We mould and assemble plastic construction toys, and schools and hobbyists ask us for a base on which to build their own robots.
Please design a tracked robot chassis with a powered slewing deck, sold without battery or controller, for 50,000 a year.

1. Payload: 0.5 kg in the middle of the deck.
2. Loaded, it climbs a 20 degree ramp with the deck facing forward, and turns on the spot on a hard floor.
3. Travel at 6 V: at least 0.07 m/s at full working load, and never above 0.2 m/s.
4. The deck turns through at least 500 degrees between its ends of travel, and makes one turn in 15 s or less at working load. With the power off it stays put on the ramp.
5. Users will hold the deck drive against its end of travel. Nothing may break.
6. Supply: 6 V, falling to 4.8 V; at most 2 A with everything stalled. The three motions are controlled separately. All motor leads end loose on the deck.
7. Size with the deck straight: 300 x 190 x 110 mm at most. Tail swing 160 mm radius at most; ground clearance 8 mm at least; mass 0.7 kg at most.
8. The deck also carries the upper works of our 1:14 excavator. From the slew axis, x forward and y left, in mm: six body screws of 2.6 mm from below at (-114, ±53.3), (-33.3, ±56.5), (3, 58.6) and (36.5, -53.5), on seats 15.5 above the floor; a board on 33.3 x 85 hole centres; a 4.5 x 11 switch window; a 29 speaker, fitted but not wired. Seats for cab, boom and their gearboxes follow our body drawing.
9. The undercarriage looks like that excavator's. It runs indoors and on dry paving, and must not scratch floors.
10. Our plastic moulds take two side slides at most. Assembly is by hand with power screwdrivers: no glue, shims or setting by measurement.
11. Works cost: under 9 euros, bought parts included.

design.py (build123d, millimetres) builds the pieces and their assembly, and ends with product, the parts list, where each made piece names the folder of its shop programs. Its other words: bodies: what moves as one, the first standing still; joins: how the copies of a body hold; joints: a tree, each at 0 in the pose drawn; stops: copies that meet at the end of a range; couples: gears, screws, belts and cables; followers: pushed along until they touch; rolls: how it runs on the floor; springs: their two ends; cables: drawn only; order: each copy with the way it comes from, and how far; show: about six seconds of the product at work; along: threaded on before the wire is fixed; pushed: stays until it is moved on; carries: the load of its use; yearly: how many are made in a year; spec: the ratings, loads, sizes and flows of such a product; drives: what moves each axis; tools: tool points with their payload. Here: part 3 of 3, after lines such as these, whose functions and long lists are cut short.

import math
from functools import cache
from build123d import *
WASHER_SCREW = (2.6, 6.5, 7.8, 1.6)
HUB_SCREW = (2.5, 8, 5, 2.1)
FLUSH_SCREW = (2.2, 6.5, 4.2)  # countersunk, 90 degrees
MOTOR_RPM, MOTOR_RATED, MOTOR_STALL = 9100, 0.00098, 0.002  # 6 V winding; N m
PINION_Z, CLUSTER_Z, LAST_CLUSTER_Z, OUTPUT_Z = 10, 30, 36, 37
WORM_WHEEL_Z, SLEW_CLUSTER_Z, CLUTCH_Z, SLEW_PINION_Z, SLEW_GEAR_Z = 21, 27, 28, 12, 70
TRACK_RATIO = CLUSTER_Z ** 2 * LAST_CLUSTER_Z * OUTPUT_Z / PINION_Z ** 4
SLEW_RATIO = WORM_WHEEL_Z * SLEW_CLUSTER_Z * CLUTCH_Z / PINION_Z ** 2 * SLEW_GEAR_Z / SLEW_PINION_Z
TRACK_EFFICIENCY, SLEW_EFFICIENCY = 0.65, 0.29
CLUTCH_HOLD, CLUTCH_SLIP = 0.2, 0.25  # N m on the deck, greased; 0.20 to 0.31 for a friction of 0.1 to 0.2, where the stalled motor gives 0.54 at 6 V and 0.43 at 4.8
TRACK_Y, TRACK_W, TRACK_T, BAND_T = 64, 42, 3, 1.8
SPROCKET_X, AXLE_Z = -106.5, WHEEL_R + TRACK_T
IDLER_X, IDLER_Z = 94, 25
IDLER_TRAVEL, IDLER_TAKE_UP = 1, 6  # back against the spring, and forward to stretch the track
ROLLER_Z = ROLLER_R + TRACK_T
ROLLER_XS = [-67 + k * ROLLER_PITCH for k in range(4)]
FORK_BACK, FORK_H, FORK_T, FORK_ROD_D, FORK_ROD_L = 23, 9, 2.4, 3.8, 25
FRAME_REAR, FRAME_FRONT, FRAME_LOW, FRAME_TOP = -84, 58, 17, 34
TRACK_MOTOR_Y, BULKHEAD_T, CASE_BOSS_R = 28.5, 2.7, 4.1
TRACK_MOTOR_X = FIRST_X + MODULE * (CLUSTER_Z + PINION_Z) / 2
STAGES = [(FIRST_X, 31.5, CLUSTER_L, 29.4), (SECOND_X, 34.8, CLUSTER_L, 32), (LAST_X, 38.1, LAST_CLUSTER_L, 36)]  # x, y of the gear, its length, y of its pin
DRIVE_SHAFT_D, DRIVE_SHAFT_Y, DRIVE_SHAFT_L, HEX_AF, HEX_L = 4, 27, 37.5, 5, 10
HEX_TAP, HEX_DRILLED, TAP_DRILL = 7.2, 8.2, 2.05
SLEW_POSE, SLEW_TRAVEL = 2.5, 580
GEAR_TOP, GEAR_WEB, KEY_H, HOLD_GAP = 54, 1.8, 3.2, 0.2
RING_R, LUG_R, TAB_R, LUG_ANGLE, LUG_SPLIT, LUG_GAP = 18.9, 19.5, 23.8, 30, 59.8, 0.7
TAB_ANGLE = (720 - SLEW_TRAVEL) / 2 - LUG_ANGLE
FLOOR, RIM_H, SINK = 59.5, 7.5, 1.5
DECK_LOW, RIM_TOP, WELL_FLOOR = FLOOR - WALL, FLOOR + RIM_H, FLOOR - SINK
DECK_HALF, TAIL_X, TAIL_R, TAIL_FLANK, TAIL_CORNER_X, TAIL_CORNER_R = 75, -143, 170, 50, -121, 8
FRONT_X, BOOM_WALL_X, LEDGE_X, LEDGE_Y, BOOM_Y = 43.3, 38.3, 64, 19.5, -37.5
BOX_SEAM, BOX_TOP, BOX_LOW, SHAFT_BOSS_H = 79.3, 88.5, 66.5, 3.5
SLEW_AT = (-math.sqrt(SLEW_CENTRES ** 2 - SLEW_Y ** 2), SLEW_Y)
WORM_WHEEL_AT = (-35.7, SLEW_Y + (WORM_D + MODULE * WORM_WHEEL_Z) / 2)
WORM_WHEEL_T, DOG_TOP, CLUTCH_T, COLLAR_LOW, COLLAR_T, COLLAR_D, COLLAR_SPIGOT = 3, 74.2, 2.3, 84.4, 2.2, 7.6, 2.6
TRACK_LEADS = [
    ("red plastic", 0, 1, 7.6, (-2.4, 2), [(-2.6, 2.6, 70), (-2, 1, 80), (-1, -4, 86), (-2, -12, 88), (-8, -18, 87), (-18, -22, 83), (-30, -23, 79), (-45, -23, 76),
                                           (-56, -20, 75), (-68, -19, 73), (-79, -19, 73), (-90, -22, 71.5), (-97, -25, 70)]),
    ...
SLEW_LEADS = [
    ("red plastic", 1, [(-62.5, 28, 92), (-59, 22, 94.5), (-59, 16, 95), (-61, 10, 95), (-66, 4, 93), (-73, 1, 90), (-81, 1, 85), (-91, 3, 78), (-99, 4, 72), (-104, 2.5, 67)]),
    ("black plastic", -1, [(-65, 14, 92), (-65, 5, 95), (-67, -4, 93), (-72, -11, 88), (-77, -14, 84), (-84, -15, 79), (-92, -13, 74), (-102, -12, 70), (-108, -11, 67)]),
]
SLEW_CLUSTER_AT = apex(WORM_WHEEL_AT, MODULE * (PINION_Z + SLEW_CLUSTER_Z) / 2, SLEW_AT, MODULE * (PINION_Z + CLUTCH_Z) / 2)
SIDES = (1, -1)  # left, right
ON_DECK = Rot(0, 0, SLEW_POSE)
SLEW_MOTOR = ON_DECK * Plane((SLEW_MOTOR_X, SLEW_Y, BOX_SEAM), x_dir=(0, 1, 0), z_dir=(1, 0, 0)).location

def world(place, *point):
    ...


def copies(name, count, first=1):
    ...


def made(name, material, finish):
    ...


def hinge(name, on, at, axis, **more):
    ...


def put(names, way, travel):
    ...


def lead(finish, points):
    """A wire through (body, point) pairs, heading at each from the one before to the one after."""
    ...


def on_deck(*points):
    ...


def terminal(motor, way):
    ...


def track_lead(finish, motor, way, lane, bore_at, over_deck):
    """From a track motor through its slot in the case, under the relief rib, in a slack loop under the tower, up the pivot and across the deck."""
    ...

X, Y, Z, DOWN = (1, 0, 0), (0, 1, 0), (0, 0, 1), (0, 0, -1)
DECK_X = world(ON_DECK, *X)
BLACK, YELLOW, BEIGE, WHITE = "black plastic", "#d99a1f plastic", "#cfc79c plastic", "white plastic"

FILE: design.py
ACETAL, WIRE = "acetal (POM)", "cold-heading steel C10C"
MOTOR_NAME = "small brushed DC motor 130 with knurled shaft, 6 V, 9100 rpm"
SPEAKER_NAME = "small loudspeaker 29 x 9, 8 ohm, 0.25 W"

pieces = {}
for names, material, finish in (
    (("Deck",), "ABS", YELLOW),
    (("Slew case base", "Slew case lid"), "ABS", BEIGE),
    (("Hull", "Bottom cover", "Left frame", "Right frame", "Pivot cover", "Upper drive case", "Lower drive case", "Idler fork"), "ABS", BLACK),
    (("Sprocket", "Idler", "Roller", "Retainer", "Stop ring", "Slew gear", "Slew pinion"), ACETAL, BLACK),
    (("Motor pinion", "Track cluster gear", "Last cluster gear", "Output gear", "Worm", "Slew cluster gear", "Clutch dog", "Clutch collar"), ACETAL, WHITE),
    (("Worm wheel", "Clutch gear"), "PA6", WHITE),
    (("Track",), "rubber NR", "black rubber"),
    (("Drive shaft", "Slew shaft", "Idler axle"), WIRE, "zinc steel"),
    (("Idler spring", "Clutch spring"), "spring steel", "steel"),
):
    for name in names:
        pieces |= made(name, material, finish)
pieces["Drive shaft"]["threads"] = [{"male": False, "d": HUB_SCREW[0], "pitch": 0.45, "from": [0, 0, DRIVE_SHAFT_L], "to": [0, 0, DRIVE_SHAFT_L - HEX_TAP]}]
pieces |= {name: {"bought": "TAPPING 2.6x8"} for name in ("Drive case screw", "Drive mount screw", "Bottom screw", "Frame screw", "Retainer screw")}
pieces |= {name: {"bought": "TAPPING 2.2x6.5"} for name in ("Slew case screw", "Slew mount screw")}
pieces |= {
    "Sprocket screw": {"bought": "ISO7045 M2.5x8"},  # it has a locking patch on its thread
    "Speaker screw": {"bought": "washer-head screw for plastics 2.6 x 6.5", "material": "steel", "finish": "zinc steel", "grams": 0.7,
                      "threads": [{"male": True, "d": WASHER_SCREW[0], "pitch": -1.17, "from": [0, 0, 0], "to": [0, 0, -WASHER_SCREW[1]]}]},
    "Pivot cover screw": {"bought": "countersunk screw for plastics 2.2 x 6.5", "material": "steel", "finish": "zinc steel", "grams": 0.2,
                          "threads": [{"male": True, "d": FLUSH_SCREW[0], "pitch": -0.99, "from": [0, 0, (FLUSH_SCREW[0] - FLUSH_SCREW[2]) / 2], "to": [0, 0, -FLUSH_SCREW[1]]}]},
    "Track gear pin": {"bought": "ISO2338 2x12"},
    "Slew gear pin": {"bought": "ISO2338 2x18"},
    "Motor": {"bought": MOTOR_NAME, "material": "steel", "finish": "zinc steel", "grams": 15},
    "Motor end cap": {"bought": MOTOR_NAME, "material": "PA6", "finish": WHITE, "grams": 1.6},
    "Motor shaft": {"bought": MOTOR_NAME, "material": "steel", "finish": "steel", "grams": 0.9},
    "Capacitor": {"bought": "axial ceramic capacitor 100 nF 50 V", "material": "ceramic with tinned copper leads", "finish": "#d8c9a0 plastic", "grams": 0.1},
    "Thermal cutout": {"bought": "self-resetting thermal cut-out 77 C, insulated, 10 x 5 x 2", "material": "bimetal switch in an insulating sleeve", "finish": BLACK, "grams": 0.2},
    "Lead end": {"bought": "hook-up wire 26 AWG, its stripped and tinned end", "material": "tinned copper", "finish": "zinc steel", "grams": 0.007},
    "Speaker frame": {"bought": SPEAKER_NAME, "material": "ABS", "finish": BLACK, "grams": 3.5},
    "Speaker magnet": {"bought": SPEAKER_NAME, "material": "steel", "finish": "#dcc08e paint", "grams": 3},
    "Speaker cone": {"bought": SPEAKER_NAME, "material": "polyester film", "finish": "#6b4226 plastic", "grams": 0.15, "flexible": True},
    "Speaker tags": {"bought": SPEAKER_NAME, "material": "board with solder pads", "finish": WHITE, "grams": 0.1},
}

SPEAKER_PARTS = ["Speaker frame-1", "Speaker magnet-1", "Speaker cone-1", "Speaker tags-1"]
bodies = {
    "hull": ["Hull-1"],
    "deck": ["Deck-1", "Pivot cover-1", "Slew case base-1", "Slew case lid-1", "Motor-3", "Motor end cap-3", "Capacitor-3", "Speaker screw-1", *SPEAKER_PARTS,
             *copies("Lead end", 4), *copies("Slew gear pin", 2), *copies("Pivot cover screw", 3), *copies("Slew case screw", 3), *copies("Slew mount screw", 3)],
    "stop ring": ["Stop ring-1"],
    "slew shaft": ["Slew shaft-1", "Slew pinion-1", "Clutch dog-1", "Clutch gear-1", "Clutch spring-1", "Clutch collar-1"],
    "slew cluster": ["Slew cluster gear-1"],
    "worm wheel": ["Worm wheel-1"],
    "slew rotor": ["Motor shaft-3", "Worm-1"],
}
# Every bearing is plain and greased, and so are worm and clutch; the deck turns at 10 rpm at most, the slew shaft at 57 and the sprockets at 76.
RING_TRAVEL = 180 - (LUG_ANGLE + TAB_ANGLE) / 2
joints = [
    {**hinge("slew", "hull", (0, 0, GEAR_TOP), Z, range=[-SLEW_TRAVEL / 2, SLEW_TRAVEL / 2]), "moves": "deck"},
    hinge("stop ring", "hull", (0, 0, WELL_FLOOR), Z, range=[-RING_TRAVEL, RING_TRAVEL]),
    hinge("slew shaft", "deck", world(ON_DECK, *SLEW_AT, BOX_LOW), Z),
    hinge("slew cluster", "deck", world(ON_DECK, *SLEW_CLUSTER_AT, DOG_TOP), Z),
    hinge("worm wheel", "deck", world(ON_DECK, *WORM_WHEEL_AT, DOG_TOP), Z),
    hinge("slew rotor", "deck", world(SLEW_MOTOR, 0, 0, 0), DECK_X),
]
couples = [
    {"follows": "slew shaft", "drive": "slew", "ratio": SLEW_GEAR_Z / SLEW_PINION_Z, "between": ["Slew pinion-1", "Slew gear-1"], "planet": True},
    {"follows": "slew cluster", "drive": "slew shaft", "ratio": -CLUTCH_Z / PINION_Z, "between": ["Slew cluster gear-1", "Clutch gear-1"]},
    {"follows": "worm wheel", "drive": "slew cluster", "ratio": -SLEW_CLUSTER_Z / PINION_Z, "between": ["Worm wheel-1", "Slew cluster gear-1"]},
    {"follows": "slew rotor", "drive": "worm wheel", "ratio": -WORM_WHEEL_Z, "between": ["Worm-1", "Worm wheel-1"]},
]
joins = [["Worm-1", "Motor shaft-3", "press"], *([part, "Slew shaft-1", "press"] for part in ("Slew pinion-1", "Clutch dog-1", "Clutch collar-1")),
         *([f"Capacitor-{n}", f"Motor end cap-{n}", "solder"] for n in (1, 2, 3)),
         *([f"Thermal cutout-{n}", f"Motor end cap-{n}", "solder"] for n in (1, 2))]
stops = [{"joint": "stop ring", "at": way * RING_TRAVEL, "between": ["Stop ring-1", "Retainer-1"]} for way in (1, -1)]
springs = [{"copy": "Clutch spring-1", "from": ["slew shaft", world(ON_DECK, *SLEW_AT, DOG_TOP + CLUTCH_T)], "to": ["slew shaft", world(ON_DECK, *SLEW_AT, COLLAR_LOW)]}]
# Rated torques hold at half of the speeds, which are those without load; the deck gets no more than its clutch surely passes.
drives = [{"joint": "slew", "by": ["Motor-3", "Motor shaft-3"], "rated": round(min(MOTOR_RATED * SLEW_RATIO * SLEW_EFFICIENCY, CLUTCH_HOLD), 2), "peak": CLUTCH_SLIP, "speed": round(6 * MOTOR_RPM / SLEW_RATIO)}]
motor_steps = lambda n, gear, axis: [{"put": [f"Motor-{n}", f"Motor end cap-{n}", f"Motor shaft-{n}"]}, put(gear, axis, 14), put(f"Capacitor-{n}", Z, 6)]
groups, trains, running_gear = [], [], []

for n, (side, s) in enumerate(zip(("left", "right"), SIDES), 1):
    out, inward, frame = (0, s, 0), (0, -s, 0), f"{side.capitalize()} frame-1"
    gears = [*copies("Track cluster gear", 2, 2 * n - 1), f"Last cluster gear-{n}"]
    gear_names = [f"{side} {which} gear" for which in ("first", "second", "last")]
    rollers = copies("Roller", 4, 4 * n - 3)
    bodies[f"{side} sprocket"] = [f"Sprocket-{n}", f"Drive shaft-{n}", f"Output gear-{n}", f"Sprocket screw-{n}"]
    bodies[f"{side} rotor"] = [f"Motor shaft-{n}", f"Motor pinion-{n}"]
    bodies[f"{side} fork"] = [f"Idler fork-{n}", f"Idler axle-{n}"]
    bodies[f"{side} idler"] = [f"Idler-{n}"]
    bodies |= {name: [gear] for name, gear in zip(gear_names, gears)} | {f"{side} roller {k}": [roller] for k, roller in enumerate(rollers, 1)}
    idler_at = (IDLER_X, s * TRACK_Y, IDLER_Z)
    joints += [
        hinge(f"{side} sprocket", "hull", (SPROCKET_X, s * TRACK_Y, AXLE_Z), Y),
        *(hinge(name, "hull", (SPROCKET_X + x, s * (y + length / 2), AXLE_Z), Y) for name, (x, y, length, _) in zip(gear_names, STAGES)),
        hinge(f"{side} rotor", "hull", (SPROCKET_X + TRACK_MOTOR_X, s * TRACK_MOTOR_Y, AXLE_Z), Y),
        {"name": f"{side} fork", "type": "slide", "on": "hull", "moves": f"{side} fork", "at": list(idler_at), "axis": list(X), "range": [-IDLER_TRAVEL, IDLER_TAKE_UP]},
        hinge(f"{side} idler", f"{side} fork", idler_at, Y),
        *(hinge(f"{side} roller {k}", "hull", (x, s * TRACK_Y, ROLLER_Z), Y) for k, x in enumerate(ROLLER_XS, 1)),
    ]
    train = [(f"{side} sprocket", f"Output gear-{n}"), *list(zip(gear_names, gears))[::-1], (f"{side} rotor", f"Motor pinion-{n}")]
    couples += [{"follows": b[0], "drive": a[0], "ratio": -count / PINION_Z, "between": [b[1], a[1]]}
                for a, b, count in zip(train, train[1:], (OUTPUT_Z, LAST_CLUSTER_Z, CLUSTER_Z, CLUSTER_Z))]
    wheels = [(f"{side} idler", f"Idler-{n}"), *((f"{side} roller {k}", roller) for k, roller in enumerate(rollers, 1))]
    couples += [{"follows": name, "drive": f"{side} sprocket", "between": [wheel, f"Sprocket-{n}"], "belt": f"Track-{n}"} for name, wheel in wheels]
    joins += [[f"Motor pinion-{n}", f"Motor shaft-{n}", "press"], [f"Output gear-{n}", f"Drive shaft-{n}", "press"], [f"Idler axle-{n}", f"Idler fork-{n}", "press"]]
    stops += [{"joint": f"{side} fork", "at": at, "between": [f"Idler axle-{n}", frame]} for at in (-IDLER_TRAVEL, IDLER_TAKE_UP)]
    springs += [{"copy": f"Idler spring-{n}", "from": ["hull", [FRAME_FRONT, s * TRACK_Y, IDLER_Z]], "to": [f"{side} fork", [IDLER_X - FORK_BACK, s * TRACK_Y, IDLER_Z]]}]
    drives += [{"joint": f"{side} sprocket", "by": [f"Motor-{n}", f"Motor shaft-{n}"], "rated": round(MOTOR_RATED * TRACK_RATIO * TRACK_EFFICIENCY, 3),
                "peak": round(MOTOR_STALL * TRACK_RATIO * TRACK_EFFICIENCY, 3), "speed": round(6 * MOTOR_RPM / TRACK_RATIO)}]
    groups += [
        {"group": f"{side} motor", "steps": [*motor_steps(n, f"Motor pinion-{n}", out), put(f"Thermal cutout-{n}", Z, 6)]},
        *({"group": name, "steps": [{"put": [gear]}, put(pin_copy, out, 20)]} for name, gear, pin_copy in zip(gear_names, gears, copies("Track gear pin", 3, 3 * n - 2))),
        {"group": f"{side} train", "steps": [{"put": [f"Drive shaft-{n}"]}, put(f"Output gear-{n}", inward, 25),
                                             *(put(f"@{name}", inward, 25) for name in (*gear_names[::-1], f"{side} motor"))]},
        {"group": f"{side} idler", "steps": [{"put": [f"Idler fork-{n}"]}, put(f"Idler-{n}", X, 30), put(f"Idler axle-{n}", out, 35), put(f"Idler spring-{n}", (-1, 0, 0), 27)]},
        # the frame lies on its face; the fork is laid in at the front of its slot, with the spring free, and only the track loads it
        {"group": f"{side} frame", "steps": [{"put": [frame]}, put(rollers, inward, 30), put(f"@{side} idler", inward, 35)]},
    ]
    trains += [put(f"@{side} train", Z, 20)]  # motor, gears and shaft are laid in one by one and turned into mesh
    running_gear += [put(f"@{side} frame", out, 20), put(copies("Frame screw", 4, 4 * n - 3), out, 42), put(f"Sprocket-{n}", out, 15), put(f"Sprocket screw-{n}", out, 28),
                     {"put": [f"Track-{n}"], "in_place": "wound"}]  # an endless track is stretched on with the idler pushed back

order = [
    *groups,
    {"group": "track drive", "steps": [{"put": ["Lower drive case-1"]}, *trains, put("Upper drive case-1", Z, 20), put(copies("Drive case screw", 2), DOWN, 20)]},
    {"group": "slew motor", "steps": motor_steps(3, "Worm-1", DECK_X)},
    {"group": "clutch", "steps": [{"put": ["Slew shaft-1"]}, put("Clutch dog-1", Z, 22), put("Clutch gear-1", Z, 22), put("Clutch spring-1", Z, 20), put("Clutch collar-1", Z, 15)]},
    {"group": "slew drive", "steps": [
        {"put": ["Slew case base-1"]}, put(copies("Slew gear pin", 2), Z, 15), put("Slew cluster gear-1", Z, 22), put("@clutch", Z, 45), put("Worm wheel-1", Z, 22),
        put("@slew motor", Z, 25), put("Slew case lid-1", Z, 20), put(copies("Slew case screw", 3), DOWN, 20), put("Slew pinion-1", DOWN, 10)]},
    {"put": ["Hull-1"]},
    put("@track drive", DOWN, 30), put(copies("Drive mount screw", 4), DOWN, 22),
    put("Bottom cover-1", DOWN, 22), put(copies("Bottom screw", 4), DOWN, 28),
    *running_gear,
    put("Slew gear-1", Z, 15), put("Deck-1", Z, 20), put("Stop ring-1", Z, 25), put("Retainer-1", Z, 25), put(copies("Retainer screw", 3), Z, 20),
    put("Pivot cover-1", Z, 20), put(copies("Pivot cover screw", 3), Z, 20),
    put(SPEAKER_PARTS, Z, 20), put("Speaker screw-1", Z, 20),
    put("@slew drive", Z, 35), put(copies("Slew mount screw", 3), Z, 25),
    put(copies("Lead end", 4), Z, 20),
]

# Supply: the chassis is sold without battery, switch or board. One rail, 4.8 to 6 V and 1.5 A at stall, comes from the user's
# battery through a switch that cuts all three drives, a resettable fuse against shorts, and three H-bridges of 1.5 A. That fuse
# can't tell one stalled motor from three running ones: each bridge must cut its motor after 2 s over 0.35 A. Leads are 26 AWG (2 A).
#   left track motor, 0.25 A running, 0.5 A stalled:  red and white leads, up the pivot, to bridge 1
#   right track motor, the same:                      brown and black leads, up the pivot, to bridge 2
#   slew motor, the same:                             red and black leads, through the lid's window, to bridge 3
#   loudspeaker, 8 ohm, 0.25 W:                       sold unwired; the user solders to its two bare tags
# The left track motor's red lead and the right one's black lead run through thermal cut-outs on the cans, which open at 77 C.
# Each motor has 100 nF across its terminals. There are no brakes, encoders or sensors. All leads end loose on the deck, as sold.
cables = [
    *(track_lead(*row) for row in TRACK_LEADS),
    *(lead(finish, [("deck", terminal(2, way))] + on_deck(*run)) for finish, way, run in SLEW_LEADS),
]

product = {
    "name": "Tracked robot chassis with slewing deck",
    "yearly": 50000,
    "pieces": pieces,
    "bodies": bodies,
    "joins": joins,
    "joints": joints,
    "stops": stops,
    "couples": couples,
    "followers": [{"joint": "stop ring", "between": ["Stop ring-1", "Deck-1"], "pushed": True}],
    "rolls": {"along": list(X), "wheels": [["left sprocket", "Sprocket-1"], ["right sprocket", "Sprocket-2"]]},
    "springs": springs,
    "drives": drives,
    "tools": [{"on": "Deck-1", "at": world(ON_DECK, (TAIL_X + LEDGE_X) / 2, 0, FLOOR), "payload_kg": 0.5}],  # the middle of the deck
    "carries": [{"on": ["Deck-1"], "newtons": 5}],
    "cables": cables,
    "order": order,
    "show": [
        {"move": {"roll": 150}, "seconds": 1.5},
        {"move": {"slew": 240}, "seconds": 2},
        {"move": {"slew": -90}, "seconds": 2},
        {"move": {"roll": 0, "slew": 0}, "seconds": 1.5},
    ],
    "spec": {
        "grams": 600,
        "size": [None, 170, None],
        "volts": 6,
        "loads": [{"joint": drive["joint"], "newton_metres": drive["peak"]} for drive in drives],
    },
}
